A regional transport and sports authority needs a self-driving indoor robot that disinfects concourses, waiting rooms and changing rooms with dry fog and UV-C light. Staff now do this at night with backpack sprayers, which is slow, uneven and unhealthy. The authority buys by tender for many sites. It will score the whole service life, so cleaners must be able to fill and drain the robot, and a local technician must be able to descale and repair it.

The robot works on smooth, sometimes wet floors. It carries mildly corrosive disinfectant, and none may reach the floor or the electronics. It must detect obstacles, stop on contact and have an emergency stop within reach. It returns by itself to the authority's floor docks. These have two sprung pins 52 mm apart, 110 mm above the floor, standing out 30 mm, and supply 29.2 V at 10 A. The drain takes a standard G1/2 cock.

This is a middle-priced product, at 150 a year. The maker has a general workshop for machining, printing, welding, sheet work, painting and electronics, with outside suppliers of castings, mouldings, springs, profiles, glass, textiles and rubber.

| Need | Target or limit |
|---|---|
| Disinfectant carried | 16 litres |
| Fog output | at least 2 l/h |
| Supply, mean power fogging | 25.6 V, 220 W |
| Running time | 4 h fogging; 2.5 h with lamps too |
| Fog outlets above floor | at least 1.1 m |
| Overall height | at most 1.45 m |
| Aisle to pass and turn round in | 0.7 m |
| Dry mass | at most 65 kg |
| Top speed | 0.8 m/s |
| Stop from top speed, full, level | within 0.4 m |
| Ramp and door sill, full | 5°, 5 mm |
| Sideways push at 0.9 m without overturning | 20% of dry weight |
| Filler above floor | at most 0.8 m |
| Lamps go out | person within 3 m, any side |

**Design reasoning**

**What the aisle, the ramp and the liquid ask**

I estimate 55 kg dry, so 71 kg with 16 litres, or 697 N. With a rolling coefficient of 0.02, a 5° ramp asks 697 × (0.087 + 0.02) = 75 N. The aisle limits the circle that the body sweeps as it turns. The push test wants a wide stance and low weight.

| Choice | Taken | Rejected, and why |
|---|---|---|
| Drive | two wheels amidships, a castor near each corner | wheels 150 mm further back: the front corner sweeps √(375² + 126²) = 396 mm at most, a circle of nearly 0.8 m |
| Wheel mounting | sprung | rigid: front castors on a 5 mm sill lift the tyres nearly 3 mm off the floor |
| Tank | above the chassis | inside it: 16 litres at 178 mm clear height need 300 × 300 mm, where battery and drives belong |
| Fog discs | in a tray of constant depth | on the tank floor: the depth over them would vary by up to 220 mm |
| Skins | folded sheet | large mouldings: a tool the size of the cabinet for 150 a year |

The body is 400 × 420 mm with its corners cut by 80. The bumpers bring it to 430 × 467 mm; the front one runs on along both sides, which would otherwise have only sonars. The farthest bumper corner lies at most √(133² + 241.5²) = 276 mm from the turning axis, so the circle is about 0.55 m.

**Driving and stopping**

Each wheel is a 160 × 45 mm hub motor, with no reducer to maintain. The ramp takes 75 N × 0.08 m / 2 = 3.0 N m a wheel, against 4.7 rated and 12 peak. At 0.8 m/s the wheel turns at 95 rpm of its 180.

A spring-applied 4 N m brake in each hub gives 8 / 0.08 = 100 N in all. The full robot stops in 71 × 0.8² / (2 × 100) = 0.23 m, plus the brakes' closing time. The 5° ramp pulls with 61 N, so the brakes hold there.

**Keeping the tyres on the floor**

Each motor shaft is clamped in an aluminium carrier that slides on two 12 mm hardened rods, 10 mm up and 10 mm down. Two 2.55 N/mm springs, fitted with 20 mm of preload, give 102 N. With about 39 N of wheel and carrier, each tyre presses with 140 N. The ramp then needs a grip of 75 / 280 = 0.27. About half the dry weight stays on the castors, which keep the robot level.

The tyre stands 42 mm outboard of the rods. Each rod therefore has two ball bushes, 39 mm apart. With the whole robot standing still on one wheel, a bush sees 700 × 42 / 39 / 2 = 377 N, against its 410 N rating, which leaves little for drive forces. What the motors' peak adds has to be worked out, and the bushes set farther apart if it goes over.

**Thirty millimetres over the discs**

A pump lifts 1.5 l/min from the tank into a tray under the lid. A bought head with six 1.7 MHz discs stands in the tray and makes 2.4 l/h. The overflow sill is 51 mm above the tray's floor and the disc faces are at 25 mm. The running overflow adds about 4 mm, which makes 30. A float cuts the fog head if the tray runs low, and a normally open valve drains the tray to about 7 mm at shutdown.

A fan blows through a non-return flap and carries the fog up a 75 mm riser to two nozzles. Condensate runs back down. The mouths are at 1.25 m, so the wet machinery can stay low.

The lower lip of the tank's sloping filler stands outside the rear panel, so an overfill spills outside. Leaks from the tank and its cock run through a drip pan and chute, also to the outside.

**Lamps that know when to go out**

Three 20 W tubes stand in a mirror niche on each side, between 0.40 and 0.80 m high. Eight presence sensors, each seeing 110° and 5 m, face the four corners and straight out of the four sides. The corner ones alone would leave a wedge open beside the lamps, 170 / tan 10° − 40 = 924 mm deep, and nearly as deep in front and behind. With all eight, the deepest gap in plan is (170 − 40 × tan 10°) / (tan 55° + tan 10°) = 102 mm, too shallow for a body.

The two at the sides sit under the lamps, 0.34 m high, and the 102 mm holds only at that height. Level with the lamps' upper ends their fields begin 460 / tan 55° = 322 mm out. A seat 0.45 m high, with its edge nearer than 110 / tan 55° = 77 mm, hides all above it from them. The corner sensors' wedge is then still 2 × (170 − 240 × tan 10°) = 255 mm wide at 200 mm from the skin, room enough for a child on the bench.

The sensors are thermal arrays, as passive infrared can lose anyone who sits still. Their contacts lie in series with the lamp relay's coil, so a cut lead also puts the lamps out.

**Pieces, materials and processes**

| Pieces | Material | Process, and what it asks |
|---|---|---|
| Base plate | S235, 5 mm | laser-cut; rod seats reamed in a jig |
| Chassis deck, top plate | 6061-T6, 6 mm | laser-cut, countersunk |
| Carriers, axle caps | 6061-T6 | milled; both bush seats in one set-up |
| Uprights | 6063-T6 T-slot | sawn, tapped ends |
| Covers, cabinet, rear panel, hatch | DC01, 1.2 and 1.5 mm | laser-cut, folded, powder coated; plain 45° creases |
| Reflectors | stainless 304 | folded from bright sheet |
| Tank | HDPE | rotomoulded; rounded edges, openings cut after |
| Lid, tray and its walls | PP | routed or laser-cut, bent hot, welded |
| Riser, manifold, outlet pipes | PVC | sawn or turned, cemented |
| Drip pan; deck | PP; ABS | vacuum formed with 3° draft |
| Fascia, collar, column, head cap | ABS | injection moulded, painted |
| Nozzles, drain chute | PA12 | powder printed; the nozzles' slanting passages need no tool |
| Lid, pump and seam seals | closed-cell foam | cut from sheet |

The four injection moulds are a heavy charge on 150 robots a year. I accept them for the rounded, visible parts only.

**Power, stop circuit and leads**

The 25.6 V, 35 Ah pack holds 896 Wh. Fog head, pump, valve and fan take 149 W. Computer, screen, lidar and router take about 36 W through their converter; brakes, contactor, beacon and sensors take some 24 W. That is nearly 210 W before driving, and rolling at full speed adds 0.02 × 697 × 0.8 = 11 W at the tyres.

The stop button drops the drive contactor, the brakes and the fog and lamp relays; the computer stays on. Each bumper edge ends in a resistor, so a cut lead stops the robot just as a press does.

The dock contacts lie 19 mm inside the rear bumper's face, which leaves the 30 mm pins up to 11 mm to spring. A diode keeps the bare contacts dead away from the dock.

Only the motor and brake leads move, by 10 mm each way with the carriers. Leads to the removable covers hang in service loops. Both hoses, 8 × 12 mm silicone, end inside the tank, and a foam gasket under the pump closes their holes in the lid.

**Building and descaling**

1. Castors, posts and rods go on the base plate, then carriers and springs. The chassis deck loads the springs as it closes.
2. Shelf and electronics panel are screwed to the deck's uprights. The cabinet is lowered over them.
3. Fascia, top plate, deck, collar and column close the top.
4. The tank is built and water-tested on the bench, then slid in from the rear. The head is lowered with its riser into an O-ring.
5. Lidar, battery, boards and lamps go in last, by the ways they are changed.

For descaling, six rear panel screws, three head screws and two stay screws free the whole fog unit. With the hatch off, by two more screws, and its leads unplugged, it slides out like a drawer.

**Check against the brief**

| Target | Verdict |
|---|---|
| 16 litres | met; they reach 220 mm above the tank's underside, below the filler's lip at 227 mm |
| Fog 2 l/h | 2.4 by the head's rating; to be tested |
| 25.6 V, 220 W | voltage met; power has nothing in hand, to be tested: 209 + 11 = 220 W at full speed, and the drives' losses take it over. The mean at fogging speed has to be worked out, and loads trimmed if it is over too |
| 4 h; 2.5 h | 896/220 = 4.1 h and 896/352 = 2.5 h on a new pack run flat; to be tested. **Missed** once it has worn to 80%: 3.3 h and 2.0 h. That asks for 4 × 220 / 0.8 = 1100 Wh, whose room and mass have to be worked out |
| Outlets 1.1 m | met, 1.25 m |
| Height 1.45 m | met, 1.30 m |
| Aisle 0.7 m | met as drawn, 0.55 m circle; to be worked out again for the wider body and its higher edges |
| Dry mass 65 kg | 55 kg estimated; to be weighed |
| 0.8 m/s | met, at 95 of 180 rpm |
| Stop in 0.4 m | 0.23 m plus closing time, at a grip of 100 / 280 = 0.36; to be tested on wet floors |
| Ramp 5° | torque is enough; a grip of 0.27 on wet floors is to be tested |
| Sill 5 mm | to be tested, with a run-up |
| Push of 20%, 108 N | **missed**: 540 × 0.16 / 0.9 = 96 N upright, and only about 540 × (0.16 − 0.05) / 0.9 = 66 N once it has leaned over its castors to a bump stop |
| Filler 0.8 m | met, 0.64 m |
| Lamps out at 3 m | **missed** for a child on a bench close beside the lamps, whom the seat can hide from the side sensors. One more sensor on each side, above the lamps and tilted down, must join the series; its place has to be worked out. In plan the eight fields leave no gap deeper than 102 mm; their reach is to be tested, above all close beside the lamps, with someone sitting still or lying on a bench, and in warm changing rooms |
| Stop on contact | **missed** higher up: the edges are all low, and leave about 50 mm bare at each rear corner, where a thin table leg can reach the skin. Edges must also close these corners, and run higher up wherever seats and table tops would meet the cabinet, without shading the lamps; their places have to be worked out, and they may add to the width. Low down, a stop from 0.8 m/s still runs 0.23 m on after the touch, and the front edge is only 15 mm deep: the robot must slow down near whatever it detects, to a speed yet to be worked out |
| No liquid on floor or electronics | **missed** for the floor: leaks and overfill drop behind the robot. A removable vessel under filler and chute must catch them; its size, and a place clear of dock, air slots and sonars, have to be worked out; splashes at the driver's air slots are to be tested. **Missed** for the electronics too: the fan draws the room's fog into the cabinet with the bare boards. It needs a duct from its inlet slots, and the boards a coating |
| Dock pins, G1/2 drain | met: 24 mm contacts, 52 mm apart and 110 mm up; the drain boss is threaded G1/2. Finding the dock unaided is to be tested |
| Detect obstacles | **missed** for seats and table tops: the lidar scans at 0.21 m and six sonars sit at about 0.15 m. Sensors aimed higher must be added |
| Emergency stop within reach | met, 0.92 m up on the deck and at most 0.36 m in from either side |
| Middle price | not costed |

The missed push is the price of a narrow body. A 360 mm track would just reach 108 N before any lean, but would put the tyres outside the 400 mm skins; a wider body would cure that, at the cost of room in the aisle. The buyer must be told. The body, with its wheels and castors, must grow wider until 0.2 m of stance is left after the lean, a tenth over the 0.9 × 0.2 = 0.18 m that only just balances the push; how wide that is, within the 0.7 m aisle, has to be worked out.

The small castors keep the chassis low but dislike steps. From standstill, a 5 mm sill asks 0.85 × 208 = 177 N, a grip of 0.63, so the robot needs a run-up: at 0.3 m/s it carries 71 × 0.3² / 2 = 3.2 J, against 208 × 0.005 = 1.0 J to lift its front. Full, it is not for 10 mm sills.

A hard stop tips the dry robot forward with about 100 N × 0.35 m = 35 N m, and the rear castors lift at under 40. That margin is thin, so the height of the centre of mass has to be worked out and hard stops are to be tested. The lamps light only the sides, and their dose is still to be measured.

Not yet in the model that follows, and each holding up its release:

- stance against the push
- sight of a child on a bench close beside the lamps
- contact stop higher up and at the rear corners
- catching leaks and overfill
- detecting seats and table tops, and slowing down before a touch
- keeping fog off the boards
- a battery that lasts the shift when worn

design.py (build123d, millimetres) builds the pieces and their assembly, and ends with product, the parts list, where each made piece names the folder of its shop programs. Its other words: bodies: what moves as one, the first standing still; joins: how the copies of a body hold; joints: a tree, each at 0 in the pose drawn; holds_by: the pair that keeps a setting, or hand, or load; stops: copies that meet at the end of a range; rolls: how it runs on the floor; springs: their two ends; cables: drawn only; order: each copy with the way it comes from, and how far; show: about six seconds of the product at work; along: threaded on before the wire is fixed; carries: the load of its use; yearly: how many are made in a year; spec: the ratings, loads, sizes and flows of such a product; drives: what moves each axis; tools: tool points with their payload. Part 1 of 4:

FILE: design.py
"""Dry-fog and UV-C disinfection robot: differential-drive base, tank cabinet, fog column and head."""

import functools
import math

from build123d import *


# Body: an eight-sided plan, shared by base, cabinet and hood
WIDTH, DEPTH, CORNER = 400, 420, 80
SKIRT_Z, BASE_TOP, DECK_Z, HEIGHT = 66, 257, 900, 1300
BASE_T, SKIN_T, BRACKET_T, PLATE_T = 1.5, 1.2, 2, 6
FLANGE, FLANGE_SCREW = 18, 11  # width of the skins' flanges; their screws from the outer face
LAP, LAP_SCREW = 25, 15  # returns that the rear covers lie on
CLEAR = {3: 3.4, 4: 4.5, 5: 5.5, 6: 6.6, 8: 9}  # clearance holes, ISO 273
CLINCH_HOLE = {3: 4.2, 4: 5.4}
PITCH = {3: 0.5, 4: 0.7, 5: 0.8, 6: 1, 8: 1.25, 10: 1.5, 12: 1.75}
CSK = {3: 6.8, 4: 9, 5: 11.3, 6: 13.5}  # countersinks for ISO 10642

# Base covers
SLOT_Z, SLOT_H, SLOT_END = 194, 31, -112
BUMPER_Z, BUMPER_H, BUMPER_OUT, BUMPER_BLEND, BUMPER_SCREW_X = 98, 18, 15, 60, 40
REAR_BUMPER_Z, REAR_BUMPER_OUT, REAR_BUMPER_WING, LEAD_X = 78, 30, 65, 80  # it stands 15 beyond the switch knob and the drain spout
SONAR_Z, SONAR_D, SONAR_HOLE = 154, 17, 14
EYE_X, EYE_D, EYE_HOLE = 9.5, 13, 11
BASE_LAP_Z = (95, 225)
REAR_SONAR_X, DOCK_EYE_Z = 100, 142

# Cabinet
HATCH_Z, HATCH_H, HATCH_WING, HATCH_R, HATCH_GAP = 350, 296, 76, 18, 0.8
HATCH_SCREW = (63, 630)  # along the corner face from the front crease; height
FRAME_LAP, FRAME_LEDGE = 14, 24
MAGNET_X, LEDGE_HOLE, MAGNET_D = 60, 12, 10  # the ledge's holes lie so far inside the hatch's edge
EJECTOR_ALONG, EJECTOR_L, EJECTOR_PIN, WELD_NUT = 36, 35, 5, (17, 8, 12.5)  # the nut's flats, height and pilot
GRILLE_Z, GRILLE_PITCH = 497, 36
GRILLE_RINGS = ((0, 1, 2.5), (4.6, 6, 2.2), (9.2, 12, 2), (14, 12, 1.6))  # radius, holes, diameter
SPEAKER_X = 84
PRESENCE_Z, REAR_PRESENCE_Z = 724, 800  # the rear pair
SIDE_PRESENCE_Z, FRONT_PRESENCE_Z = 340, 690  # these face straight out, under the lamps and over the hatch
FILLER_WINDOW, SIGHT_SLOT, DRAIN_WINDOW = (96, 590, 690), (8, 410, 560), (76, 352)  # in the rear panel: width, then lower and upper edge, for the drain only the upper
NICHE_Z, NICHE_H, NICHE_W, NICHE_D, NICHE_T = 366, 482, 190, 35, 0.8
NICHE_STUD = (107, 190)  # from the niche's middle
LAMP_D, LAMP_L, LAMP_PITCH, LAMP_X, LAMP_Z = 16, 398, 52, 186, 602
HOLDER_H, HOLDER_Z, HOLDER_THREAD = 40, LAMP_L / 2, 11  # the holders' middles lie at the lamp's ends
GUARD_D, GUARD_Y, GUARD_R, GUARD_L, GUARD_Z = 5, 84, 8, 25, 607
GUARD_POST, GUARD_SET_Z = (12, 22, 11, 9), 17  # diameter, height, depth of the bore and of the thread; the set screw's height
SHELL_FRONT_Z, SHELL_CORNER_Z = 740, 858  # top edge under the fascia
REAR_LAP_Z = (290, 560, 830)

# Hood
HOOD_GROW, HOOD_T, HOOD_SKIRT, HOOD_R, HOOD_DRAFT, HOOD_SEAM = 3, 2.5, 34, 5, 3, -127
CREASE_Z, CHIN_Z, CHEEK_Z, SLOPE = 753, 723, 841, 28.5  # the slope is from upright
SEAM_SEAL, SEAM_REBATE = (9, 3), 2  # closed-cell sponge under the joint of deck and fascia, squeezed by a third
BEZEL, BEZEL_T, BEZEL_R, BEZEL_UP = (240, 156), 6, 12, 83  # its middle, up the slope from the crease
SCREEN, SCREEN_T, DISPLAY = (192, 125), 22, (172, 104)
BEZEL_SCREW = (110, 32)
HANGER_SCREW, HANGER_W = (45, -101), 124  # the screen bracket hangs from the top plate
STOP_AT, BEACON_AT, PANEL_HOLE = (-154, 70), (154, 70), 22.3

# Column and head
COLUMN_Y, SHELL_WALL = 20, 3
DRAFT, COLUMN_DRAFT = 1, 0.6  # upright walls lean for their moulds
COLLAR, COLLAR_CUT, COLLAR_H = 224, 27, 28
FOOT, FOOT_CUT, FOOT_H = 196, 26, 10  # a ring of its own, so that the column leaves its mould
COLUMN, COLUMN_CUT, COLUMN_R = 154, 33, 14
FLARE = ((1132, COLUMN, COLUMN_CUT, COLUMN_R), (1146, 157.5, 35, 20), (1159, 166, 40, 36), (1171, 180, 47, 58), (1182, 198, 55, 82), (1192, 223, 64, 105), (1200, 248, 72.6, 122))  # height, across flats, corner cut, radius
COLUMN_SCREW, RISER_HOLE, PILOT_D = 48, 80, 86
HEAD_D, BAND_Z, BAND_H, HEAD_R, HEAD_RIM = 252, 1200, 68, 8, 1.5
HEAD_SCREWS, HEAD_SCREW_Z = (35, 90, 145), 8  # round the back
NOZZLE_Z, NOZZLE_ROOT, NOZZLE_MOUTH, NOZZLE_TILT, NOZZLE_BORE = 1234, 67, 47, 35, 25
NOZZLE_TIP = (31, 18)  # the mouth's middle, out and up from the root's

# Chassis
WHEEL_D, WHEEL_W, TRACK = 160, 45, 320
CASTOR_D, CASTOR_TRAIL, CASTOR_AT, CASTOR_HOLES = 42, 16, (90, 158), 48
FLOOR_T, FLOOR_NOTCH = 5, (133, 85, 84, 30)  # the notch's x and half length, for the tyre and for the axle cap
POST_AF, POST_THREAD = 14, 16
SIDE_POST, DOOR_POST_X, DOOR_SCREW_Z = (182, 99), 93, (101, 219)
ROD_D, ROD_AT, TRAVEL = 12, (118, 50), 10  # hardened shaft, h6
ROD_PILOT, ROD_STUD, ROD_FLATS = 8, 11, (10, 8)  # reamed seats in base plate and deck; the M6 studs' length; across and along the spanner flats
CARRIER, CARRIER_Z = (30, 132, 70), 83
AXLE_D, AXLE_FLATS, CAP, CAP_SCREW = 16, 14, (52, 22), 16
BUSH, BUSH_SEAT, SEAT_WASHER = (12.04, 21, 30), 21.02, (24, 13, 2.5)  # linear ball bush LM12; ISO 7089 M12
# 2.55 N/mm and 51 N as fitted: each tyre presses with 140 N, and 285 N of the dry robot stay on the castors, which hold it level
SPRING_D, SPRING_WIRE, SPRING_PRELOAD, SPRING_COILS = 19, 2, 20, 13
RING_D, BUFFER, BUFFER_STUD = 26, (30, 30), 20
BATTERY, BATTERY_Y, BATTERY_PLUG_Z, BATTERY_PLAY = (160, 215, 165), 21, 212, 1
PAD_X, PAD_W, PAD_T = 44, 30, 2  # two glide strips
GUARD_FOOT, GUARD_SCREW, GUARD_TAB = (110, 22), (45, 13), (25, 20)  # the tabs' x and width
DOOR_W = 204
DRIVER, DRIVER_Z, DRIVER_SCREW = (150, 97, 31), 143, (70, 30)
LIDAR_Y, LIDAR_Z, LIDAR_HOLES, LIDAR_SEAT, LIDAR_FOOT = -166, 172, 40, 60, (42, -162)
FRONT_FOOT, LEAD_HOLE = (45, -194), 6
LINER_Y, LINER_SCREW = -109, (134, -96)
FUSE_AT, CONTACTOR_AT, UNIT_SCREW = (-142, 128), (142, 128), 26
FUSE, CONTACTOR, ISOLATOR, DIODE = (24, 40, 20), (46, 40, 58), (44, 40, 34), (30, 40, 16)
FLOOR_EYE_AT, FLOOR_EYE_SCREW, FLOOR_EYE_TILT, FLOOR_EYE_NECK = (90, -166), 18, 35, 8  # they look down through the lidar's slot, 360 ahead of the castors
REAR_FLOOR_EYE_AT = (136, 170)
SWITCH_AT, CHARGE_Z, CHARGE_BLOCK, CONTACT_X, CHARGE_SCREW = (-80, 222), 110, (124, 40, 10), 26, 52
CONTACT_D, CONTACT_T, CONTACT_STUD, DIODE_AT = 24, 4, 20, (80, 222)
CHASSIS_WAYS, WAY_D = ((-55, -96), (55, -96), (-40, 150), (40, 150)), 24  # cable holes
BALLAST_AT, BALLAST_SCREW, CONVERTER_Y, CONVERTER_SCREW = (88, 25), 78, 10, 43

# Frame and electronics
PROFILE, PROFILE_CORE, UPRIGHT_AT = 20, 4.2, (160, 114)
SHELF_Z, SHELF_LIP, SHELF_SKIRT, SHELF_REAR, RAIL_SCREW = 380, 18, 32, 190, 20
PANEL_Z, PANEL_H, PANEL_SCREW_Z = 335, 395, (360, 700)
POWER_BOARD, POWER_AT = (230, 100), (-35, 428)
CONTROL_BOARD, CONTROL_AT = (110, 100), (-95, 545)
POWER_PLUGS = {"supply": (-99, -28), "converter": (-70, 14), "atomizer": (-33, 26), "pump": (-19, 21), "valve": (-8, 21), "fan": (3, 21), "lamps 1": (35, 21), "lamps 2": (48, 21),
               "beacon": (64, 21), "contactor": (76, 21), "right brake": (88, 21), "left brake": (100, 21), "stop": (100, -22), "tray": (-37, -32), "charge": (-22, -38), "ribbon": (22, -38),
               "presence 1": (52, -38), "presence 2": (66, -38), "presence 3": (80, -38), "presence 4": (94, -38)}
CONTROL_PLUGS = {"ribbon": (45, -18), "computer": (46, 20), "tank": (0, 42), "driver": (-39, -42), "bumper": (-28, -42), "rear bumper": (-19, -42),
                 "base sonars": (-7, -42), "floor sensors": (8, -42), "rear sensors": (23, -42)}
BOARD_T, BOARD_EDGE, STANDOFF = 1.6, 5, 10
COMPUTER_AT, COMPUTER_SCREW, ROUTER_AT, ROUTER_SCREW = (55, 560), (82, 35), (118, 424), 38  # all within the hatch's opening
TOP_SCREW_Y = (-85, 15)

# Tank and fog unit
TANK, TANK_Y, TANK_R, TANK_EDGE, TANK_WALL = (286, 290, 374), 54, 45, 10, 4  # 16 litres stand 220 deep
TANK_WAISTS, TANK_WAIST = (95, 305), (6, 10, 24)  # heights; depth, half flat, half width
SHOULDER_Z, SHOULDER = 170, 70  # the rear wall steps in at 45 degrees and carries the filler
PAN_T, PAN_H, PAN_DRAFT, PAN_PLAY = 2.6, 22, 3, 2  # drawn out from 3 mm sheet
LID, LID_R, LID_T, RIM_W, RIM_T = (262, 196), 33, 12, 19, 15
GASKET_T, GASKET_GAP, SPACER_D = 3, 2, 8  # closed-cell sponge, squeezed by a third down to its spacers
TRAY_X, TRAY_W, TRAY_H, TRAY_T, TRAY_R, TRAY_FLANGE = (-108, 80), 100, 140, 4, 5, 20
TRAY_SCREW_X, OVERFLOW, BAFFLE_X, BAFFLE_H = (-85, 60), 51, -46, 55  # the running weir keeps 30 over the discs
ATOMIZER, ATOMIZER_X, ATOMIZER_SCREW = (100, 68, 30), -4, 35
FAN_X, FAN, FAN_HOLES, FAN_BORE, FLAP_H = -76, 60, 50, 56, 14
PUMP_AT, PUMP_PORT, PUMP_SCREW, HOSE, HOSE_HOLE = (80, -22), 14, 25, (12, 8), 18  # on the lid; the holes pass the hoses with their clips
PUMP_GASKET, GASKET_PLAY = (56, 28, 5), 0.5  # length, width and corner radius; it lies in a bed of the lid, round both hose holes
LEVEL_AT, TRAY_LEVEL_AT, GLANDS, VALVE_X = (97, 48), (62, 28), ((98, 21), (98, -63)), 62  # on the lid
RISER_D, RISER_WALL, SOCKET_D, SOCKET_H, SOCKET_DEEP, FOG_BORE = 75, 2.5, 90, 32, 24, 68
PIPE_CHAMFER, RISER_PLAY = 1, 5  # the play takes up the moulded tank's height
SEAL_GROOVE = (79, 3.15, 8)  # for an O-ring of 2.5: diameter, width, from the mouth
MANIFOLD_H, MANIFOLD_BELOW, OUTLET_D, OUTLET_WALL, OUTLET_X = 72, 45, 32, 2, (33, 133)
FILLER_D, FILLER_WALL, FILLER_L, FILLER_THREAD = 50, 4.6, 52, 13  # its lip spills at 16.5 litres, nearly 80 under the weir and 175 under the fan
DRAIN_AT, DRAIN_D, DRAIN_L, DRAIN_BORE, DRAIN_SPIGOT, PAN_HOLE = (84, 166), 30, 24, 19.1, 24, 40
PAN_SLOT = 9  # the pan's hole runs on to the rear, past the tank's flat floor into the gutter round it
G_HALF, COCK_THREAD, COCK_SEAL_T, COCK_NUT = (20.955, 1.814), 22, 2, (27, 6, 2)  # G1/2, ISO 228; the lock nut's flats, height and lift
CHUTE_W, CHUTE_H, CHUTE_WALL, CHUTE_Y, CHUTE_FALL, CHUTE_SCREW = 50, 32, 2.5, (136, 216), 8, (33, 172)

# Levels and places that follow from the sizes
FLOOR_Z = SKIRT_Z + FLOOR_T
CHASSIS_Z = BASE_TOP - BASE_T
UNDER_Z = CHASSIS_Z - PLATE_T
TOP_Z = DECK_Z - HOOD_T - PLATE_T
AXLE_Z = WHEEL_D / 2
SPRING_Z = CARRIER_Z + CARRIER[2]
SPRING_L = UNDER_Z - SPRING_Z - SEAT_WASHER[2]
SPRING_FREE = SPRING_L + SPRING_PRELOAD
BUFFER_Z = SPRING_Z + TRAVEL + BUFFER[1]
ROD_L = UNDER_Z - FLOOR_Z
CAP_Z = CARRIER_Z - 1 - CAP[1]
RING_T = CARRIER_Z - TRAVEL - FLOOR_Z
LINER_Z = SLOT_Z - 2 * BASE_T
DOOR_Y = BATTERY_Y + BATTERY[1] / 2 + BATTERY_PLAY
PAD_Y = (BATTERY_Y - BATTERY[1] / 2 + 3, DEPTH / 2 - BASE_T - 0.5)
BATTERY_Z = FLOOR_Z + PAD_T
GUARD_H = PAD_T + BATTERY[2] + BATTERY_PLAY
NICHE_X = WIDTH / 2 - SKIN_T - NICHE_D
NICHE_MID = NICHE_Z + NICHE_H / 2
INNER_X = UPRIGHT_AT[0] - PROFILE / 2
PANEL_Y = -UPRIGHT_AT[1] - PROFILE / 2 - BRACKET_T
TANK_Z = SHELF_Z + PAN_T
TANK_TOP = TANK_Z + TANK[2]
LID_Z = TANK_TOP + RIM_T + GASKET_GAP
LID_TOP = LID_Z + LID_T
TRAY_Z = LID_Z - TRAY_H
RISER_Z = LID_TOP + SOCKET_H - SOCKET_DEEP + RISER_PLAY
MANIFOLD_Z = NOZZLE_Z - MANIFOLD_BELOW
RISER_L = MANIFOLD_Z + SOCKET_DEEP - RISER_Z
COLUMN_Z = DECK_Z + COLLAR_H
SIDES = (-1, 1)
UP, DOWN = (Align.CENTER, Align.CENTER, Align.MIN), (Align.CENTER, Align.CENTER, Align.MAX)
MITRE = math.tan(math.radians(22.5))
LEFT, FRONT_LEFT, FRONT, FRONT_RIGHT, RIGHT, REAR_RIGHT, REAR, REAR_LEFT = range(8)


def pair(x, y):
    return [(s * x, y) for s in SIDES]


def four(x, y, about=(0, 0)):
    return [(about[0] + s * x, about[1] + t * y) for s in SIDES for t in SIDES]


def octagon(w, d, cut):
    """Corners of a rectangle with cut corners, anticlockwise from the left side's rear end."""
    x, y = w / 2, d / 2
    return [(-x, y - cut), (-x, cut - y), (cut - x, -y), (x - cut, -y), (x, cut - y), (x, y - cut), (x - cut, y), (cut - x, y)]


def plan(grow=0.0):
    return octagon(WIDTH + 2 * grow, DEPTH + 2 * grow, CORNER + grow * (2 - math.sqrt(2)))


def facet(k, grow=0.0):
    """The plane of one face of the body: x along it from its middle, y up from the floor, z outward."""
    a, b = Vector(plan(grow)[k]), Vector(plan(grow)[(k + 1) % 8])
    along = (b - a).normalized()
    return Plane((a + b) / 2, along, along.cross(Vector(0, 0, 1)))


def half(k):
    return math.dist(plan()[k], plan()[(k + 1) % 8]) / 2


def on(plane, x, y, z=0.0):
    return plane.location * Pos(x, y, z)


def head_r(z):
    return HEAD_D / 2 - z * math.tan(math.radians(DRAFT))


def spot(place):
    return place.position.X, place.position.Y


def rounded(points, r):
    with BuildSketch() as s:
        Polygon(*points, align=None)
        fillet(s.vertices(), r)
    return s.sketch


def bent(points, t, r=None):
    """Section of a sheet that is bent at the inner points; its thickness lies to the left of them."""
    r, p, sides = r or t, [Vector(q) for q in points], []
    ways = [(b - a).normalized() for a, b in zip(p, p[1:])]
    left = [Vector(-w.Y, w.X) for w in ways]
    for shift in (0, t):
        edges, last = [], p[0] + left[0] * shift
        for k in range(1, len(p) - 1):
            turn = math.atan2(ways[k - 1].cross(ways[k]).Z, ways[k - 1].dot(ways[k]))
            reach = r + t if turn > 0 else -r
            centre = p[k] - ways[k - 1] * abs(reach * math.tan(turn / 2)) + left[k - 1] * reach
            arc = [centre + n * (shift - reach) for n in (left[k - 1], (left[k - 1] + left[k]).normalized(), left[k])]
            edges += [Edge.make_line(last, arc[0]), Edge.make_three_point_arc(*arc)]
            last = arc[2]
        sides.append(edges + [Edge.make_line(last, p[-1] + left[-1] * shift)])
    ends = [Edge.make_line(p[k], p[k] + left[k] * t) for k in (0, -1)]
    face = Face(Wire([*sides[0], *sides[1], *ends]))
    return face if face.normal_at().Z > 0 else -face


def lip(corner, outward, face, length, width, t, mitre=0.0):
    """A square flange, its bend included. corner: the middle of its outside corner line; outward: along the parent sheet toward it; face: the parent's outer side."""
    root, inset = 2 * t + 0.5, mitre * (width - 2 * t)
    with BuildPart() as part:
        extrude(Plane.YZ * bent([(0, -width), (0, 0), (-root, 0)], t), amount=length / 2, both=True)
        if mitre:
            with BuildSketch(Plane.XZ):
                for s in SIDES:
                    Polygon(*[(s * length / 2, -root), (s * (length / 2 - inset), -width), (s * length / 2, -width)][::s], align=None)
            extrude(amount=t, mode=Mode.SUBTRACT)
    return Plane(corner, Vector(outward).cross(Vector(face)), face) * part.part


def facet_lip(k, z, way, t):
    plane = facet(k)
    return lip(plane.origin + Vector(0, 0, z), (0, 0, way), plane.z_dir, 2 * half(k) - 3.5, FLANGE, t, MITRE)


def wrap_line():
    """Sides and front in one piece, with a return onto each rear corner."""
    step = LAP / math.sqrt(2)
    x, y = plan()[RIGHT + 1]
    return [(step - x, y + step), *plan()[:6], (x - step, y + step)]


def rear_line(t):
    step = 2 / math.sqrt(2)
    (x, y), *middle = plan(t)[5:]
    return [(x - step, y + step), *middle, (step - x, y + step)]


def lap_places(heights, grow=0.0):
    return [on(facet(k, grow), s * (half(k) - LAP_SCREW), z) for k, s in ((REAR_RIGHT, -1), (REAR_LEFT, 1)) for z in heights]


def wing_places(along, z, depth=0.0):
    return [on(facet(k), s * (half(k) - along), z, depth) for k, s in ((FRONT_LEFT, 1), (FRONT_RIGHT, -1))]


def tapped(d, depth, pitch=None):
    """A blind tapped hole, down from z = 0: the thread, three pitches of core hole and the drill's point."""
    pitch = pitch or PITCH[d]
    core = round(d - pitch + 0.001, 1) / 2
    return turned([(0, 0), (d / 2, 0), (d / 2, -depth), (core, -depth), (core, -depth - 3 * pitch), (0, -depth - 3 * pitch - 0.6 * core)])


def turned(profile):
    with BuildPart() as body:
        revolve(Plane.XZ * Face(Wire.make_polygon(profile)), Axis.Z)
    return body.part


SKIN_SCREWS = [spot(on(facet(k), x, 0, -FLANGE_SCREW)) for k, row in ((LEFT, (-116, 116)), (FRONT_LEFT, (0,)), (FRONT, (-70, 70)), (FRONT_RIGHT, (0,)), (RIGHT, (-116, 116))) for x in row]
TOP_SCREWS = [p for y in TOP_SCREW_Y for p in pair(WIDTH / 2 - FLANGE_SCREW, y)]
SIDE_POSTS, DOOR_POSTS, BUFFERS = four(*SIDE_POST), pair(DOOR_POST_X, DOOR_Y - POST_AF / 2), pair(ROD_AT[0], 0)
POSTS = SIDE_POSTS + DOOR_POSTS
RODS, UPRIGHTS, CASTORS = four(*ROD_AT), four(*UPRIGHT_AT), four(*CASTOR_AT)
CASTOR_SCREWS = [p for c in CASTORS for p in four(CASTOR_HOLES / 2, CASTOR_HOLES / 2, c)]
GUARD_SCREWS = pair(GUARD_SCREW[0], BATTERY_Y - BATTERY[1] / 2 - GUARD_SCREW[1])
DOOR_SCREWS = [p for z in DOOR_SCREW_Z for p in pair(DOOR_POST_X, z)]
REAR_STUDS = [(-x + s * UNIT_SCREW, z) for x, z in (DIODE_AT, SWITCH_AT) for s in SIDES]
REAR_PLANE = facet(REAR, BASE_T)
BUMPER_LEADS = [on(facet(FRONT), LEAD_X, BUMPER_Z), on(REAR_PLANE, -LEAD_X, REAR_BUMPER_Z)]
FLOOR_EYES = pair(*FLOOR_EYE_AT)
FLOOR_EYE_SCREWS = [(x + s * FLOOR_EYE_SCREW, y) for x, y in FLOOR_EYES for s in SIDES]
CHUTE_SCREWS = [(DRAIN_AT[0] + x, y) for x, y in pair(*CHUTE_SCREW)]
UNIT_SCREWS = [(x, y + s * UNIT_SCREW) for x, y in (FUSE_AT, CONTACTOR_AT) for s in SIDES]
BALLAST_SCREWS = four(BALLAST_AT[0], BALLAST_SCREW, (0, BALLAST_AT[1])) + pair(CONVERTER_SCREW, CONVERTER_Y)
COLUMN_SCREWS = four(COLUMN_SCREW, COLUMN_SCREW)
STAY_SCREWS = [(x, (LID[1] - RIM_W) / 2) for x in (-85, 0, 85)]
LID_SCREWS = [(x, -y) for x, y in STAY_SCREWS] + four((LID[0] - RIM_W) / 2, 35)
FILLER_SEAT = Pos(0, TANK[1] / 2 - SHOULDER / 2, SHOULDER_Z + SHOULDER / 2) * Rot(-45, 0, 0)
TRAY_SCREWS = [(x, s * (TRAY_W / 2 + 13)) for x in TRAY_SCREW_X for s in SIDES]
FAN_SCREWS = four(FAN_HOLES / 2, FAN_HOLES / 2, (FAN_X, 0))
PUMP_SCREWS = [(PUMP_AT[0], PUMP_AT[1] + s * PUMP_SCREW) for s in SIDES]
PUMP_PORTS = [(PUMP_AT[0] + s * PUMP_PORT, PUMP_AT[1]) for s in SIDES]
BOARD_HOLES = {size: four(size[0] / 2 - BOARD_EDGE, size[1] / 2 - BOARD_EDGE) for size in (POWER_BOARD, CONTROL_BOARD)}
BOARD_HOLES[POWER_BOARD] += [(0, s * (POWER_BOARD[1] / 2 - BOARD_EDGE)) for s in SIDES]
STANDOFFS = [(at[0] + x, at[1] + y) for size, at in ((POWER_BOARD, POWER_AT), (CONTROL_BOARD, CONTROL_AT)) for x, y in BOARD_HOLES[size]]
PANEL_NUTS = four(*COMPUTER_SCREW, COMPUTER_AT) + [(ROUTER_AT[0], ROUTER_AT[1] + s * ROUTER_SCREW) for s in SIDES]
NICHE_STUDS = four(*NICHE_STUD)
LAMP_YS = (-LAMP_PITCH, 0, LAMP_PITCH)
SONARS = [on(facet(LEFT), 0, SONAR_Z), on(facet(RIGHT), 0, SONAR_Z), *[on(REAR_PLANE, -s * REAR_SONAR_X, SONAR_Z) for s in SIDES]]
PRESENCE = [on(facet(k), 0, PRESENCE_Z) for k in (FRONT_LEFT, FRONT_RIGHT)] + [on(facet(k, SKIN_T), 0, REAR_PRESENCE_Z) for k in (REAR_LEFT, REAR_RIGHT)]
MID_PRESENCE = [on(facet(LEFT), 0, SIDE_PRESENCE_Z), on(facet(RIGHT), 0, SIDE_PRESENCE_Z), on(facet(FRONT), 0, FRONT_PRESENCE_Z), on(facet(REAR, SKIN_T), 0, REAR_PRESENCE_Z)]
DOCK_EYES = [on(REAR_PLANE, -s * EYE_X, DOCK_EYE_Z) for s in SIDES]
EYES = [on(facet(FRONT), s * EYE_X, SONAR_Z) for s in SIDES]
MAGNETS = [on(facet(FRONT), x, z) for x, z in pair(MAGNET_X, HATCH_Z + LEDGE_HOLE)]
EJECTORS = wing_places(EJECTOR_ALONG, HATCH_Z + HATCH_H - LEDGE_HOLE, -SKIN_T)
FRAME_HALVES = [Location(), Pos(0, 0, 2 * HATCH_Z + HATCH_H) * Rot(0, 180, 0)]
SLOPE_PLANE = Plane((0, -DEPTH / 2 - HOOD_GROW, CREASE_Z), (1, 0, 0), (0, -math.cos(math.radians(SLOPE)), math.sin(math.radians(SLOPE))))
SCREEN_AT = on(SLOPE_PLANE, 0, BEZEL_UP)
PANEL_PLANE = Plane((0, PANEL_Y, 0), (1, 0, 0), (0, -1, 0))
PANEL_SCREWS = [p for z in PANEL_SCREW_Z for p in pair(UPRIGHT_AT[0], z)]
HEAD_SCREW_AT = [Rot(0, 0, a) * Pos(head_r(HEAD_SCREW_Z), 0, HEAD_SCREW_Z) * Rot(0, 90 - DRAFT, 0) for a in HEAD_SCREWS]
ROOT_X = head_r(NOZZLE_Z - BAND_Z)
OUTLET_HOLE = OUTLET_D + 0.4


# ---------------------------------------------------------------- outer covers

def make_base_cover():
    with BuildPart() as cover:
        extrude(Pos(0, 0, SKIRT_Z) * bent(wrap_line(), BASE_T), amount=BASE_TOP - 2 * BASE_T - SKIRT_Z)
        add([facet_lip(k, BASE_TOP, 1, BASE_T) for k in range(5)])
        with BuildSketch(Plane.YZ):  # the lidar looks out over 210 degrees
            with Locations((SLOT_END, SLOT_Z)):
                Rectangle(DEPTH, SLOT_H, align=(Align.MAX, Align.MIN))
            fillet(vertices(), 2)
        extrude(amount=WIDTH, both=True, mode=Mode.SUBTRACT)
        with Locations(*SONARS[:2]):
            Hole(SONAR_HOLE / 2, 3)
        with Locations(*EYES):
            Hole(EYE_HOLE / 2, 3)
        with Locations(*[on(facet(FRONT), x, BUMPER_Z) for x in (-BUMPER_SCREW_X, BUMPER_SCREW_X)]):
            Hole(CLEAR[4] / 2, 3)
        with Locations(BUMPER_LEADS[0]):
            Hole(LEAD_HOLE / 2, 3)
        with Locations(*lap_places(BASE_LAP_Z)):
            Hole(CLINCH_HOLE[4] / 2, 3)
        with Locations(*[(x, y, BASE_TOP) for x, y in SKIN_SCREWS]):
            Hole(2.5, 3)
    return cover.part


def make_base_rear_cover():
    with BuildPart() as cover:
        extrude(Pos(0, 0, SKIRT_Z) * bent(rear_line(BASE_T), BASE_T), amount=BASE_TOP - SKIRT_Z - 0.5)
        with Locations(*lap_places(BASE_LAP_Z, BASE_T)):
            Hole(2.5, 3)
        for places, d in ((SONARS[2:], SONAR_HOLE), (DOCK_EYES, EYE_HOLE), (BUMPER_LEADS[1:], LEAD_HOLE)):
            with Locations(*places):
                Hole(d / 2, 3)
        with BuildSketch(REAR_PLANE):
            with Locations((-SWITCH_AT[0], SWITCH_AT[1])):
                Circle(PANEL_HOLE / 2)
            with Locations((0, CHARGE_Z)):
                SlotCenterToCenter(2 * CONTACT_X, 24)
            with Locations(*pair(CHARGE_SCREW, CHARGE_Z)):
                Circle(CLEAR[4] / 2)
            with Locations(*REAR_STUDS):
                Circle(2)
            with Locations((0, 172)), GridLocations(62, 10, 3, 4):  # the driver's cooling air
                SlotOverall(50, 4)
        extrude(amount=-BASE_T, mode=Mode.SUBTRACT)
    return cover.part


def hatch_room(grow):
    """The hatch's outline, carried square through each of the three front faces."""
    middle, high = HATCH_Z + HATCH_H / 2, HATCH_H + 2 * grow
    with BuildPart() as room:
        with BuildSketch(facet(FRONT)), Locations((0, middle)):
            Rectangle(2 * half(FRONT) + 10, high)
        extrude(amount=8, both=True)
        for place in wing_places(0, middle):
            with BuildSketch(Plane(place)):
                RectangleRounded(2 * (HATCH_WING + grow), high, max(HATCH_R + grow, 8))
            extrude(amount=8, both=True)
    return room.part


def make_cabinet():
    with BuildPart() as shell:
        extrude(Pos(0, 0, BASE_TOP + 2 * SKIN_T) * bent(wrap_line(), SKIN_T), amount=TOP_Z - BASE_TOP - 4 * SKIN_T)
        for s in SIDES:  # only the sides rise to the top plate
            with Locations((0, s * DEPTH / 2, SHELL_CORNER_Z)):
                Box(2 * WIDTH, 2 * CORNER + 3.5, 100, align=UP, mode=Mode.SUBTRACT)
        lintel = HATCH_Z + HATCH_H - 1
        with Locations((0, -DEPTH / 2, lintel)):  # the face over the hatch is welded in
            Box(2 * half(FRONT) - 2, 20, HEIGHT, align=UP, mode=Mode.SUBTRACT)
        for k, s in ((FRONT_LEFT, 1), (FRONT_RIGHT, -1)):
            end = half(k)
            with BuildSketch(facet(k)):
                Polygon(*[(s * x, z) for x, z in ((end + 3, lintel), (end + 3, DECK_Z), (4 - end, DECK_Z), (4 - end, SHELL_CORNER_Z), (end - 4, SHELL_FRONT_Z), (end - 1.1, SHELL_FRONT_Z), (end - 1.1, lintel))][::s], align=None)
            extrude(amount=5, both=True, mode=Mode.SUBTRACT)
        add([facet_lip(k, BASE_TOP, -1, SKIN_T) for k in range(5)] + [lip((s * WIDTH / 2, sum(TOP_SCREW_Y) / 2, TOP_Z), (0, 0, 1), (s, 0, 0), TOP_SCREW_Y[1] - TOP_SCREW_Y[0] + 30, FLANGE, SKIN_T) for s in SIDES])
        add(hatch_room(0), mode=Mode.SUBTRACT)
        with BuildSketch(facet(LEFT), facet(RIGHT)), Locations((0, NICHE_MID)):
            RectangleRounded(NICHE_W, NICHE_H, 3)
            with Locations(*NICHE_STUDS):  # flush studs
                Circle(1.5)
        extrude(amount=-SKIN_T, mode=Mode.SUBTRACT)
        with Locations(*PRESENCE[:2], *MID_PRESENCE[:2]):
            Hole(SONAR_HOLE / 2, 3)
        with Locations(*lap_places(REAR_LAP_Z), *[Pos(x, y, TOP_Z) for x, y in TOP_SCREWS]):
            Hole(CLINCH_HOLE[4] / 2, 3)
        with Locations(*[(x, y, BASE_TOP + SKIN_T) for x, y in SKIN_SCREWS]):
            Hole(2.5, 3)
    return shell.part


def make_lintel():
    """The cabinet's face over the hatch, welded in along both creases and dressed flush"""
    with BuildPart() as lintel:
        Box(2 * half(FRONT) + 0.7, SHELL_FRONT_Z - HATCH_Z - HATCH_H, SKIN_T, align=(Align.CENTER, Align.MIN, Align.MIN))
        with Locations((0, FRONT_PRESENCE_Z - HATCH_Z - HATCH_H)):
            Hole(SONAR_HOLE / 2)
    return lintel.part


def make_hatch():
    with BuildPart() as hatch:
        extrude(Pos(0, 0, HATCH_Z) * bent(plan()[1:5], SKIN_T), amount=HATCH_H)
        add(hatch_room(-HATCH_GAP), mode=Mode.INTERSECT)
        with BuildSketch(facet(FRONT)):
            with Locations((0, GRILLE_Z)), GridLocations(GRILLE_PITCH, 0, 4, 1):  # four rosettes of sound holes
                for radius, count, d in GRILLE_RINGS:
                    with PolarLocations(radius, count):
                        Circle(d / 2)
            with Locations(*pair(SPEAKER_X, GRILLE_Z)):
                Circle(1.5)
        extrude(amount=-SKIN_T, mode=Mode.SUBTRACT)
        with Locations(*wing_places(*HATCH_SCREW)):
            Hole(CLEAR[3] / 2, 3)
    return hatch.part


def make_hatch_frame():
    """One half of the ledge that the hatch lies on; turned upside down it is the other half."""
    with BuildPart() as frame:
        extrude(Pos(0, 0, HATCH_Z - FRAME_LAP) * bent([*plan(-SKIN_T)[1:3], (-0.2, SKIN_T - DEPTH / 2)], SKIN_T), amount=HATCH_H + 2 * FRAME_LAP)
        add(hatch_room(FRAME_LAP), mode=Mode.INTERSECT)
        add(hatch_room(-FRAME_LEDGE), mode=Mode.SUBTRACT)
        with Locations(*[turn * place for turn, place in zip(FRAME_HALVES, wing_places(*HATCH_SCREW))]):
            Hole(CLINCH_HOLE[3] / 2, 4)
        for places, d in ((MAGNETS, MAGNET_D + 0.3), (EJECTORS, WELD_NUT[2] + 0.1)):
            with Locations(*[turn * place for turn, place in zip(FRAME_HALVES, places)]):
                Hole(d / 2, 4)
    return frame.part


def make_rear_panel():
    with BuildPart() as panel:
        extrude(Pos(0, 0, BASE_TOP + 0.5) * bent(rear_line(SKIN_T), SKIN_T), amount=DECK_Z - HOOD_SKIRT - BASE_TOP - 1.5)
        with Locations(*lap_places(REAR_LAP_Z, SKIN_T)):
            Hole(2.5, 3)
        with BuildSketch(facet(REAR, SKIN_T)):
            with Locations((0, 812)), GridLocations(120, 10, 2, 7):  # the fan's air inlet
                SlotOverall(70, 4)
            for wide, low, high in (FILLER_WINDOW, SIGHT_SLOT):  # the level shows through the tank's wall
                with Locations((0, low)):
                    RectangleRounded(wide, high - low, min(16, 0.45 * wide), align=UP[1:])
            with Locations((-DRAIN_AT[0] - CHUTE_W / 2 - 2, DRAIN_WINDOW[1])):  # open below, for cock and chute
                RectangleRounded(DRAIN_WINDOW[0], DRAIN_WINDOW[1] - SLOT_Z, 10, align=(Align.MIN, Align.MAX))
        extrude(amount=-SKIN_T, mode=Mode.SUBTRACT)
        with Locations(*PRESENCE[2:], MID_PRESENCE[3]):
            Hole(SONAR_HOLE / 2, 3)
    return panel.part


def make_reflector():
    """Origin: the middle of the mirror; z points out of the niche, y up."""
    x, y, edge = NICHE_W / 2 + 1 + NICHE_T, NICHE_H / 2 + 1 + NICHE_T, NICHE_STUD[0] + 7
    line = [(-edge, NICHE_D - NICHE_T), (-x, NICHE_D - NICHE_T), (-x, -NICHE_T), (x, -NICHE_T), (x, NICHE_D - NICHE_T), (edge, NICHE_D - NICHE_T)]
    with BuildPart() as mirror_pan:
        extrude(Plane.XZ * bent(line, NICHE_T), amount=y - 2 * NICHE_T, both=True)
        add([lip((0, s * y, -NICHE_T), (0, s, 0), (0, 0, -1), 2 * x - 4 * NICHE_T - 1, NICHE_D + NICHE_T - 0.3, NICHE_T) for s in SIDES])
        with Locations(*NICHE_STUDS):
            Hole(2)
        for s in SIDES:
            with Locations(*[(a, LAMP_Z - NICHE_MID + s * (HOLDER_Z - 10)) for a in LAMP_YS]):
                Hole(CLEAR[4] / 2)
            with Locations(*[(a, LAMP_Z - NICHE_MID + s * (HOLDER_Z + 10)) for a in LAMP_YS]):  # the holder's peg, with its leads inside
                Hole(4.1)
        with Locations(*pair(GUARD_Y, GUARD_Z - NICHE_MID)):
            Hole(CLEAR[4] / 2)
    return mirror_pan.part


def make_guard_post():
    """Takes a leg of the lamp guard; its set screw is reached from outside, for a change of lamps."""
    d, high, deep, screwed = GUARD_POST
    bore, core = GUARD_D / 2 + 0.1, 1.65
    with BuildPart() as post:
        add(turned([(2, 0), (d / 2, 0), (d / 2, high - 0.5), (d / 2 - 0.5, high), (bore, high), (bore, high - deep), (core, high - deep - 0.6 * (bore - core)), (core, screwed), (2, screwed)]))
        with BuildSketch(Plane.XZ), Locations((0, GUARD_SET_Z)):
            Circle(1.5)
        extrude(amount=-d, mode=Mode.SUBTRACT)
    return post.part


def make_lamp_guard():
    """A hoop of hard-drawn wire."""
    with BuildPart() as guard:
        with BuildLine(Plane.XZ):
            FilletPolyline((-GUARD_Y, -GUARD_L), (-GUARD_Y, 0), (GUARD_Y, 0), (GUARD_Y, -GUARD_L), radius=GUARD_R)
        with BuildSketch(Plane.XY.offset(-GUARD_L)), Locations((-GUARD_Y, 0)):
            Circle(GUARD_D / 2)
        sweep()
    return guard.part


def deck_body(inset, front, low):
    """The deck's outer form, or with inset the room under it; z = 0 is its top."""
    grow = low * math.tan(math.radians(HOOD_DRAFT)) - inset
    corners = plan(HOOD_GROW + grow)
    with BuildPart() as body:
        extrude(Pos(0, 0, -low) * rounded([(corners[0][0], front), (corners[5][0], front), *corners[5:], corners[0]], 8 + grow), amount=low - inset, taper=HOOD_DRAFT)
        fillet(body.faces().sort_by(Axis.Z)[-1].edges(), HOOD_R - inset)
    return body.part


def make_deck():
    with BuildPart() as deck:
        add(deck_body(0, HOOD_SEAM - 30, HOOD_SKIRT))
        add(deck_body(HOOD_T, HOOD_SEAM - 20, HOOD_SKIRT + 1), mode=Mode.SUBTRACT)
        split(bisect_by=Plane.XZ.offset(-HOOD_SEAM), keep=Keep.BOTTOM)
        for (x, y), d in DECK_HOLES:
            with Locations((x, y)):
                Hole(d / 2)
    return deck.part


DECK_HOLES = [((0, COLUMN_Y), RISER_HOLE), (STOP_AT, PANEL_HOLE), (BEACON_AT, PANEL_HOLE), *[((x, y + COLUMN_Y), 6) for x, y in COLUMN_SCREWS]]


def fascia_body(inset):
    """The eight-sided hood with its front sloped off, all edges rounded."""
    with BuildPart() as body:
        with BuildSketch(Plane.XY.offset(CHIN_Z - 60)):
            Polygon(*plan(HOOD_GROW - HOOD_R), align=None)
        extrude(amount=DECK_Z - HOOD_R - CHIN_Z + 60)
        split(bisect_by=SLOPE_PLANE.offset(-HOOD_R), keep=Keep.BOTTOM)
        offset(amount=HOOD_R - inset, kind=Kind.ARC)
    return body.part


def make_fascia():
    front, side = -DEPTH / 2 - HOOD_GROW + 3, CORNER - DEPTH / 2
    with BuildPart() as fascia:
        add(fascia_body(0))
        add(fascia_body(HOOD_T), mode=Mode.SUBTRACT)
        with BuildSketch(Plane.YZ):  # the lower edge climbs from chin to cheek
            Polygon((front - 9, CHIN_Z), (front, CHIN_Z), (side - 2, CHEEK_Z), (HOOD_SEAM - 0.4, CHEEK_Z), (HOOD_SEAM - 0.4, DECK_Z + 1), (front - 9, DECK_Z + 1), align=None)
        extrude(amount=WIDTH, both=True, mode=Mode.INTERSECT)
        with BuildSketch(Plane(SCREEN_AT)):
            RectangleRounded(SCREEN[0] + 2, SCREEN[1] + 2, 3)
            with Locations(*four(*BEZEL_SCREW)):
                Circle(CLEAR[3] / 2)
        extrude(amount=HOOD_T + 0.5, both=True, mode=Mode.SUBTRACT)
    return fascia.part


def make_bezel():
    with BuildPart() as bezel:
        with BuildSketch():
            RectangleRounded(*BEZEL, BEZEL_R)
        extrude(amount=BEZEL_T)
        fillet(bezel.edges().group_by(Axis.Z)[-1], 2)
        with BuildSketch():
            RectangleRounded(SCREEN[0] + 1, SCREEN[1] + 1, 3)
        extrude(amount=BEZEL_T, mode=Mode.SUBTRACT)
        with Locations(*four(*BEZEL_SCREW)):  # for inserts
            Hole(2, 4)
    return bezel.part


def square_eight(across, cut, r, inset=0.0):
    return rounded(octagon(across - 2 * inset, across - 2 * inset, cut - inset * (2 - math.sqrt(2))), r - inset)


def collar_body(inset):
    with BuildPart() as body:
        extrude(square_eight(COLLAR, COLLAR_CUT, 16, inset), amount=COLLAR_H - inset, taper=2 * DRAFT)
        fillet(body.edges().group_by(Axis.Z)[-1], 7 - inset)
    return body.part


def make_collar():
    under = COLLAR_H - SHELL_WALL
    with BuildPart() as collar:
        for angle in (45, -45):  # ribs, pillars and the column's pilot
            with BuildSketch(Plane.XZ.rotated((0, 0, angle))):
                Polygon((-0.9, under), (-0.7, under - 10), (0.7, under - 10), (0.9, under), align=None)
            extrude(amount=COLLAR, both=True)
        Cylinder(PILOT_D / 2 + 22, COLLAR_H, align=UP, mode=Mode.SUBTRACT)
        add(collar_body(SHELL_WALL), mode=Mode.INTERSECT)
        add(collar_body(0) - collar_body(SHELL_WALL))
        with Locations(*COLUMN_SCREWS):
            Cone(5.2, 5.7, under, align=UP)
            Cone(CLEAR[5] / 2 + 0.5, CLEAR[5] / 2, COLLAR_H, align=UP, mode=Mode.SUBTRACT)
        with Locations((0, 0, COLLAR_H)):
            Cylinder(PILOT_D / 2, SHELL_WALL, align=UP)
        with Locations((0, 0, under)):
            Cone(RISER_HOLE / 2 + 0.2, RISER_HOLE / 2, 2 * SHELL_WALL, align=UP, mode=Mode.SUBTRACT)
    return collar.part


def shaft_section(z, inset=0.0):
    """The column's section at a height over its foot."""
    return square_eight(COLUMN, COLUMN_CUT, COLUMN_R, inset + (FLARE[0][0] - COLUMN_Z - z) * math.tan(math.radians(COLUMN_DRAFT)))


def column_body(inset):
    """The column's shaft and its trumpet under the head; z = 0 is the column's foot."""
    with BuildPart() as body:
        for k, (z, across, cut, r) in enumerate(FLARE):
            below, above = FLARE[max(k - 1, 0)], FLARE[min(k + 1, len(FLARE) - 1)]
            lean = (above[1] - below[1]) / 2 / (above[0] - below[0]) if k else 0
            with BuildSketch(Plane.XY.offset(z - COLUMN_Z)):
                add(square_eight(across, cut, r, inset * math.hypot(1, lean)))
        loft()
        for z in (inset, FLARE[0][0] - COLUMN_Z):
            with BuildSketch(Plane.XY.offset(z)):
                add(shaft_section(z, inset))
        loft(ruled=True)
    return body.part


def column_shell():
    top, high = BAND_Z - COLUMN_Z, 2 * HEAD_SCREW_Z - 2
    bore = head_r(0) - SHELL_WALL - 4.3
    spigots = [turned([(bore, top), *[(head_r(z) - SHELL_WALL - play, top + z) for z in (0, high)], (bore + 0.25, top + high)]) for play in (0.2, 0.7)]
    with BuildPart() as column:
        for angle in HEAD_SCREWS:  # spigot for the head cap, with six lands
            Box(HEAD_D, 10, 2 * HEIGHT, rotation=(0, 0, angle))
        add(spigots[0], mode=Mode.INTERSECT)
        add(spigots[1])
        add(column_body(0) - column_body(SHELL_WALL))
        Hole(PILOT_D / 2 + 0.2, SHELL_WALL)
        with Locations(*COLUMN_SCREWS):
            Hole(CLEAR[5] / 2, SHELL_WALL)
    return column.part


def make_column():
    with BuildPart() as column:
        add(column_shell())
        with Locations((0, 0, BAND_Z - COLUMN_Z)), Locations(*HEAD_SCREW_AT):  # for inserts
            Hole(2, 10)
    return column.part


def make_column_foot():
    with BuildPart() as foot:
        extrude(square_eight(FOOT, FOOT_CUT, 16), amount=FOOT_H)
        fillet(foot.edges().group_by(Axis.Z)[-1], 5)
        extrude(shaft_section(FOOT_H, -0.2), amount=FOOT_H, mode=Mode.SUBTRACT)
    return foot.part


def head_body(inset):
    top, shoulder = HEIGHT - BAND_Z - inset, (head_r(BAND_H - 0.7 * inset) - inset, BAND_H - 0.7 * inset)
    with BuildPart() as body:
        with BuildSketch(Plane.XZ) as half_section:
            with BuildLine():
                Polyline((0, top), (0, 0), (head_r(0) - inset, 0), shoulder)
                TangentArc((0, top), shoulder, tangent=(1, 0))
            make_face()
            fillet(half_section.vertices().sort_by_distance(shoulder)[0], HEAD_R - inset)
        revolve()
    return body.part


def cap_shell():
    with BuildPart() as cap:
        add(head_body(0))
        fillet(cap.edges().group_by(Axis.Z)[0], HEAD_RIM)
        add(head_body(SHELL_WALL), mode=Mode.SUBTRACT)
        with Locations(Pos(0, 0, NOZZLE_Z - BAND_Z) * Rot(0, 90, 0)):
            Hole(OUTLET_HOLE / 2)
    return cap.part


def make_head_cap():
    with BuildPart() as cap:
        add(cap_shell())
        with Locations(*HEAD_SCREW_AT):
            CounterSinkHole(CLEAR[3] / 2, CSK[3] / 2, 5, 90)
    return cap.part


def make_nozzle():
    """Origin: on the head's face, in the outlet's axis; x points out of the head."""
    mouth = Plane((NOZZLE_TIP[0], 0, NOZZLE_TIP[1]), (0, 1, 0), (math.cos(math.radians(NOZZLE_TILT)), 0, math.sin(math.radians(NOZZLE_TILT))))
    socket = OUTLET_X[1] - ROOT_X + 0.3
    with BuildPart() as nozzle:
        for plane, d in ((Plane.YZ.offset(-5), NOZZLE_ROOT), (mouth, NOZZLE_MOUTH)):
            with BuildSketch(plane):
                Circle(d / 2)
        loft()
        fillet(nozzle.faces().filter_by(mouth)[0].edges(), 1.5)
        add(Pos(-ROOT_X, 0, BAND_Z - NOZZLE_Z) * Rot(0, 0, 90) * head_body(0), mode=Mode.SUBTRACT)  # saddled on the head
        for plane, d in ((Plane.YZ.offset(socket), OUTLET_D - 2 * OUTLET_WALL), (mouth, NOZZLE_BORE)):
            with BuildSketch(plane):
                Circle(d / 2)
        loft(mode=Mode.SUBTRACT)
        with Locations(mouth):
            Cone(NOZZLE_BORE / 2 - 1, NOZZLE_BORE / 2 + 5, 3, align=DOWN, mode=Mode.SUBTRACT)
        with Locations(Rot(0, -90, 0)):  # socket and seal seat
            CounterBoreHole(OUTLET_HOLE / 2, OUTLET_D / 2 + 1.6, 2.9, socket)
    return nozzle.part


def safety_edge(corners, deep):
    """A pressure-sensitive rubber edge along neighbouring faces, anticlockwise; the soft section flattens over each crease. z = 0 is its middle."""
    line = [Vector(c) for c in corners]
    out = [(b - a).normalized().cross(Vector(0, 0, 1)) for a, b in zip(line, line[1:])]
    mitres = [out[0], *[(a + b) / (1 + a.dot(b)) for a, b in zip(out, out[1:])], out[-1]]
    shifted = lambda far: [p + m * far for p, m in zip(line, mitres)]
    with BuildPart() as edge:
        with BuildSketch():
            with BuildLine():
                FilletPolyline(*shifted(deep), radius=BUMPER_BLEND)
                Polyline(shifted(deep)[0], *line, shifted(deep)[-1])
            make_face()
        extrude(amount=BUMPER_H / 2, both=True)
        back = Wire.make_polygon(line, close=False)
        fillet([e for e in edge.edges().filter_by(Plane.XY) if back.distance_to((e @ 0.5).project_to_plane(Plane.XY)) > 0.6 * deep], 6)
        extrude(Face(Wire.make_polygon(shifted(3) + shifted(-3)[::-1])), amount=BUMPER_H / 4, both=True, mode=Mode.SUBTRACT)  # channel for screw heads and lead
    return edge.part


def make_bumper():
    return safety_edge(plan()[:6], BUMPER_OUT)  # front and both sides


def make_rear_bumper():
    step, ((x, y), other) = REAR_BUMPER_WING / math.sqrt(2), plan(BASE_T)[6:]
    return safety_edge([(x + step, y - step), (x, y), other, (-x - step, y - step)], REAR_BUMPER_OUT)


# ---------------------------------------------------------------- chassis and suspension

FLOOR_TAPS = GUARD_SCREWS + UNIT_SCREWS + pair(*FRONT_FOOT) + pair(*LIDAR_FOOT)
DECK_TAPS = SKIN_SCREWS + BALLAST_SCREWS + FLOOR_EYE_SCREWS + CHUTE_SCREWS + pair(*LINER_SCREW)

def make_base_plate():
    tyre_x, tyre_y, cap_x, cap_y = FLOOR_NOTCH
    with BuildPart() as plate:
        with BuildSketch() as outline:
            Polygon(*plan(-BASE_T - 0.5), align=None)
            for s in SIDES:
                with Locations((s * WIDTH / 2, 0)):
                    Rectangle(WIDTH - 2 * tyre_x, 2 * tyre_y, mode=Mode.SUBTRACT)
                    Rectangle(WIDTH - 2 * cap_x, 2 * cap_y, mode=Mode.SUBTRACT)
            with Locations((0, LIDAR_Y + 2)):  # the lidar comes out downward
                Rectangle(LIDAR_SEAT + 6, LIDAR_SEAT + 6, mode=Mode.SUBTRACT)
            fillet(outline.vertices(), 4)
        extrude(amount=FLOOR_T)
        for places, d in ((POSTS, CLEAR[6]), (RODS, ROD_PILOT), (CASTOR_SCREWS, 5), (FLOOR_TAPS, 4), (pair(*REAR_FLOOR_EYE_AT), SONAR_HOLE)):
            with Locations(*places):
                Hole(d / 2)
    return plate.part


def make_chassis_deck():
    with BuildPart() as deck:
        extrude(rounded(plan(-4), 4), amount=PLATE_T)
        with Locations(*[(x, y, PLATE_T) for x, y in POSTS + BUFFERS]):
            CounterSinkHole(CLEAR[6] / 2, CSK[6] / 2, counter_sink_angle=90)
        for places, d in ((RODS, ROD_PILOT), (UPRIGHTS, CLEAR[5]), (DECK_TAPS, 4), (CHASSIS_WAYS, WAY_D), (FLOOR_EYES, FLOOR_EYE_NECK + 0.5)):
            with Locations(*places):
                Hole(d / 2)
    return deck.part


def hex_post(length, lower, deep=POST_THREAD):
    with BuildPart() as post:
        with BuildSketch():
            RegularPolygon(POST_AF / 2, 6, major_radius=False)
        extrude(amount=length)
        r = POST_AF / 2 - 0.3
        add(turned([(0, 0), (r, 0), (r + 2, 2), (r + 2, length - 2), (r, length), (0, length)]), mode=Mode.INTERSECT)
        add(Pos(0, 0, length) * tapped(6, POST_THREAD), mode=Mode.SUBTRACT)
        add(Rot(180, 0, 0) * tapped(lower, deep), mode=Mode.SUBTRACT)
    return post.part


def make_post():
    return hex_post(ROD_L, 6)


def make_door_post():
    with BuildPart() as post:
        add(make_post())
        with Locations(*[Pos(0, 0, z - FLOOR_Z) * Rot(90, 0, 0) for z in DOOR_SCREW_Z]):
            Hole(2)
    return post.part


def make_buffer_post():
    return hex_post(UNDER_Z - BUFFER_Z, 8, BUFFER_STUD + 2)


def rod_end(plate):
    """(Radius, distance from the shoulder) along a guide rod's end: a pilot for the plate's reamed hole, then the stud."""
    r, pilot, seat = ROD_D / 2, ROD_PILOT / 2 - 0.01, plate - 0.5
    return [(r, -0.5), (r - 0.5, 0), (pilot, 0), (pilot, seat - 0.5), (pilot - 0.5, seat), (3, seat), (3, seat + ROD_STUD - 0.8), (2.2, seat + ROD_STUD)]


def make_guide_rod():
    foot, head = [(r, -z) for r, z in rod_end(FLOOR_T)[::-1]], [(r, ROD_L + z) for r, z in rod_end(PLATE_T)]
    with BuildPart() as rod:
        add(turned([(0, foot[0][1]), *foot, *head, (0, head[-1][1])]))
        with Locations(*[(x, y, ROD_L) for x, y in pair(ROD_FLATS[0] / 2 + 1, 0)]):
            Box(2, ROD_D, ROD_FLATS[1], align=DOWN, mode=Mode.SUBTRACT)
    return rod.part


def make_wheel_carrier():
    with BuildPart() as carrier:
        Box(*CARRIER, align=UP)
        Box(CARRIER[0], AXLE_D + 0.2, AXLE_Z + AXLE_FLATS / 2 - CARRIER_Z, align=UP, mode=Mode.SUBTRACT)  # takes the axle's upper flat
        for s in SIDES:
            with Locations((0, s * ROD_AT[1], CARRIER[2]), Pos(0, s * ROD_AT[1]) * Rot(180, 0, 0)):
                CounterSinkHole(BUSH_SEAT / 2, BUSH_SEAT / 2 + 0.4, counter_sink_angle=90)
            add(Pos(0, s * CAP_SCREW) * Rot(180, 0, 0) * tapped(8, 20), mode=Mode.SUBTRACT)
    return carrier.part


def make_axle_cap():
    with BuildPart() as cap:
        with BuildSketch():
            RectangleRounded(CARRIER[0], CAP[0], 4)
        extrude(amount=CAP[1])
        with Locations((0, 0, AXLE_Z - AXLE_FLATS / 2 - CAP_Z)):
            Box(CARRIER[0], AXLE_D + 0.2, CAP[1], align=UP, mode=Mode.SUBTRACT)
        with Locations((0, CAP_SCREW), (0, -CAP_SCREW)):
            Hole(CLEAR[8] / 2)
    return cap.part


def ring(outer, inner, high):
    with BuildPart() as body:
        Cylinder(outer / 2, high, align=UP)
        Hole(inner / 2)
    return body.part


def make_spring():
    """The room that the coil fills as fitted."""
    return ring(SPRING_D, SPRING_D - 2 * SPRING_WIRE, SPRING_L)


def make_stop_ring():
    return ring(RING_D, ROD_D + 0.5, RING_T)


def make_battery_pad():
    """A glide strip; it runs out to the base plate's rear edge, so that the pack meets no step."""
    with BuildPart() as pad:
        with BuildSketch():
            RectangleRounded(PAD_W, PAD_Y[1] - PAD_Y[0], 4, align=UP[1:])
        extrude(amount=PAD_T)
    return pad.part


def make_battery_guard():
    """Front wall and roof of the battery's bay; two tabs of the roof rest in the door."""
    x, y = BATTERY[0] / 2 + BATTERY_PLAY + BASE_T, DOOR_Y - BATTERY_Y
    toe, tip = y + GUARD_FOOT[1], y + BASE_T + 3
    with BuildPart() as guard:
        extrude(Plane.YZ * bent([(-toe, 0), (-y, 0), (-y, GUARD_H), (y - 0.5, GUARD_H)], BASE_T), amount=x - 2 * BASE_T, both=True)
        add([lip((s * x, 0, GUARD_H + BASE_T), (s, 0, 0), (0, 0, 1), 2 * y - 36, 20, BASE_T) for s in SIDES])
        with BuildSketch(Plane.XY.offset(GUARD_H)), Locations(*pair(GUARD_TAB[0], tip - 5)):
            RectangleRounded(GUARD_TAB[1], 10, 2)
        extrude(amount=BASE_T)
        with Locations(*pair(GUARD_FOOT[0] / 2 + 20, 0)):  # the foot clears the castors' screws
            Box(40, 2 * toe, 8, align=UP, mode=Mode.SUBTRACT)
        with Locations(*[(a, b - BATTERY_Y) for a, b in GUARD_SCREWS]):
            Hole(CLEAR[4] / 2, 3)
    return guard.part


def make_battery_door():
    """Screwed to two posts from behind, and carries the driver; without it the battery slides out to the rear. y is the height over the floor."""
    with BuildPart() as door:
        with BuildSketch():
            with Locations((0, BATTERY_Z + 1)):
                RectangleRounded(DOOR_W, UNDER_Z - BATTERY_Z - 2, 4, align=UP[1:])
            with Locations((0, BATTERY_PLUG_Z)):
                RectangleRounded(80, 24, 4, mode=Mode.SUBTRACT)
            with Locations(*pair(GUARD_TAB[0], FLOOR_Z + GUARD_H + BASE_T / 2 + 0.3)):
                Rectangle(GUARD_TAB[1] + 1, BASE_T + 0.6, mode=Mode.SUBTRACT)
            for places, d in ((four(*DRIVER_SCREW, (0, DRIVER_Z)), 4), (DOOR_SCREWS, CLEAR[4])):
                with Locations(*places):
                    Circle(d / 2, mode=Mode.SUBTRACT)
        extrude(amount=BASE_T)
    return door.part
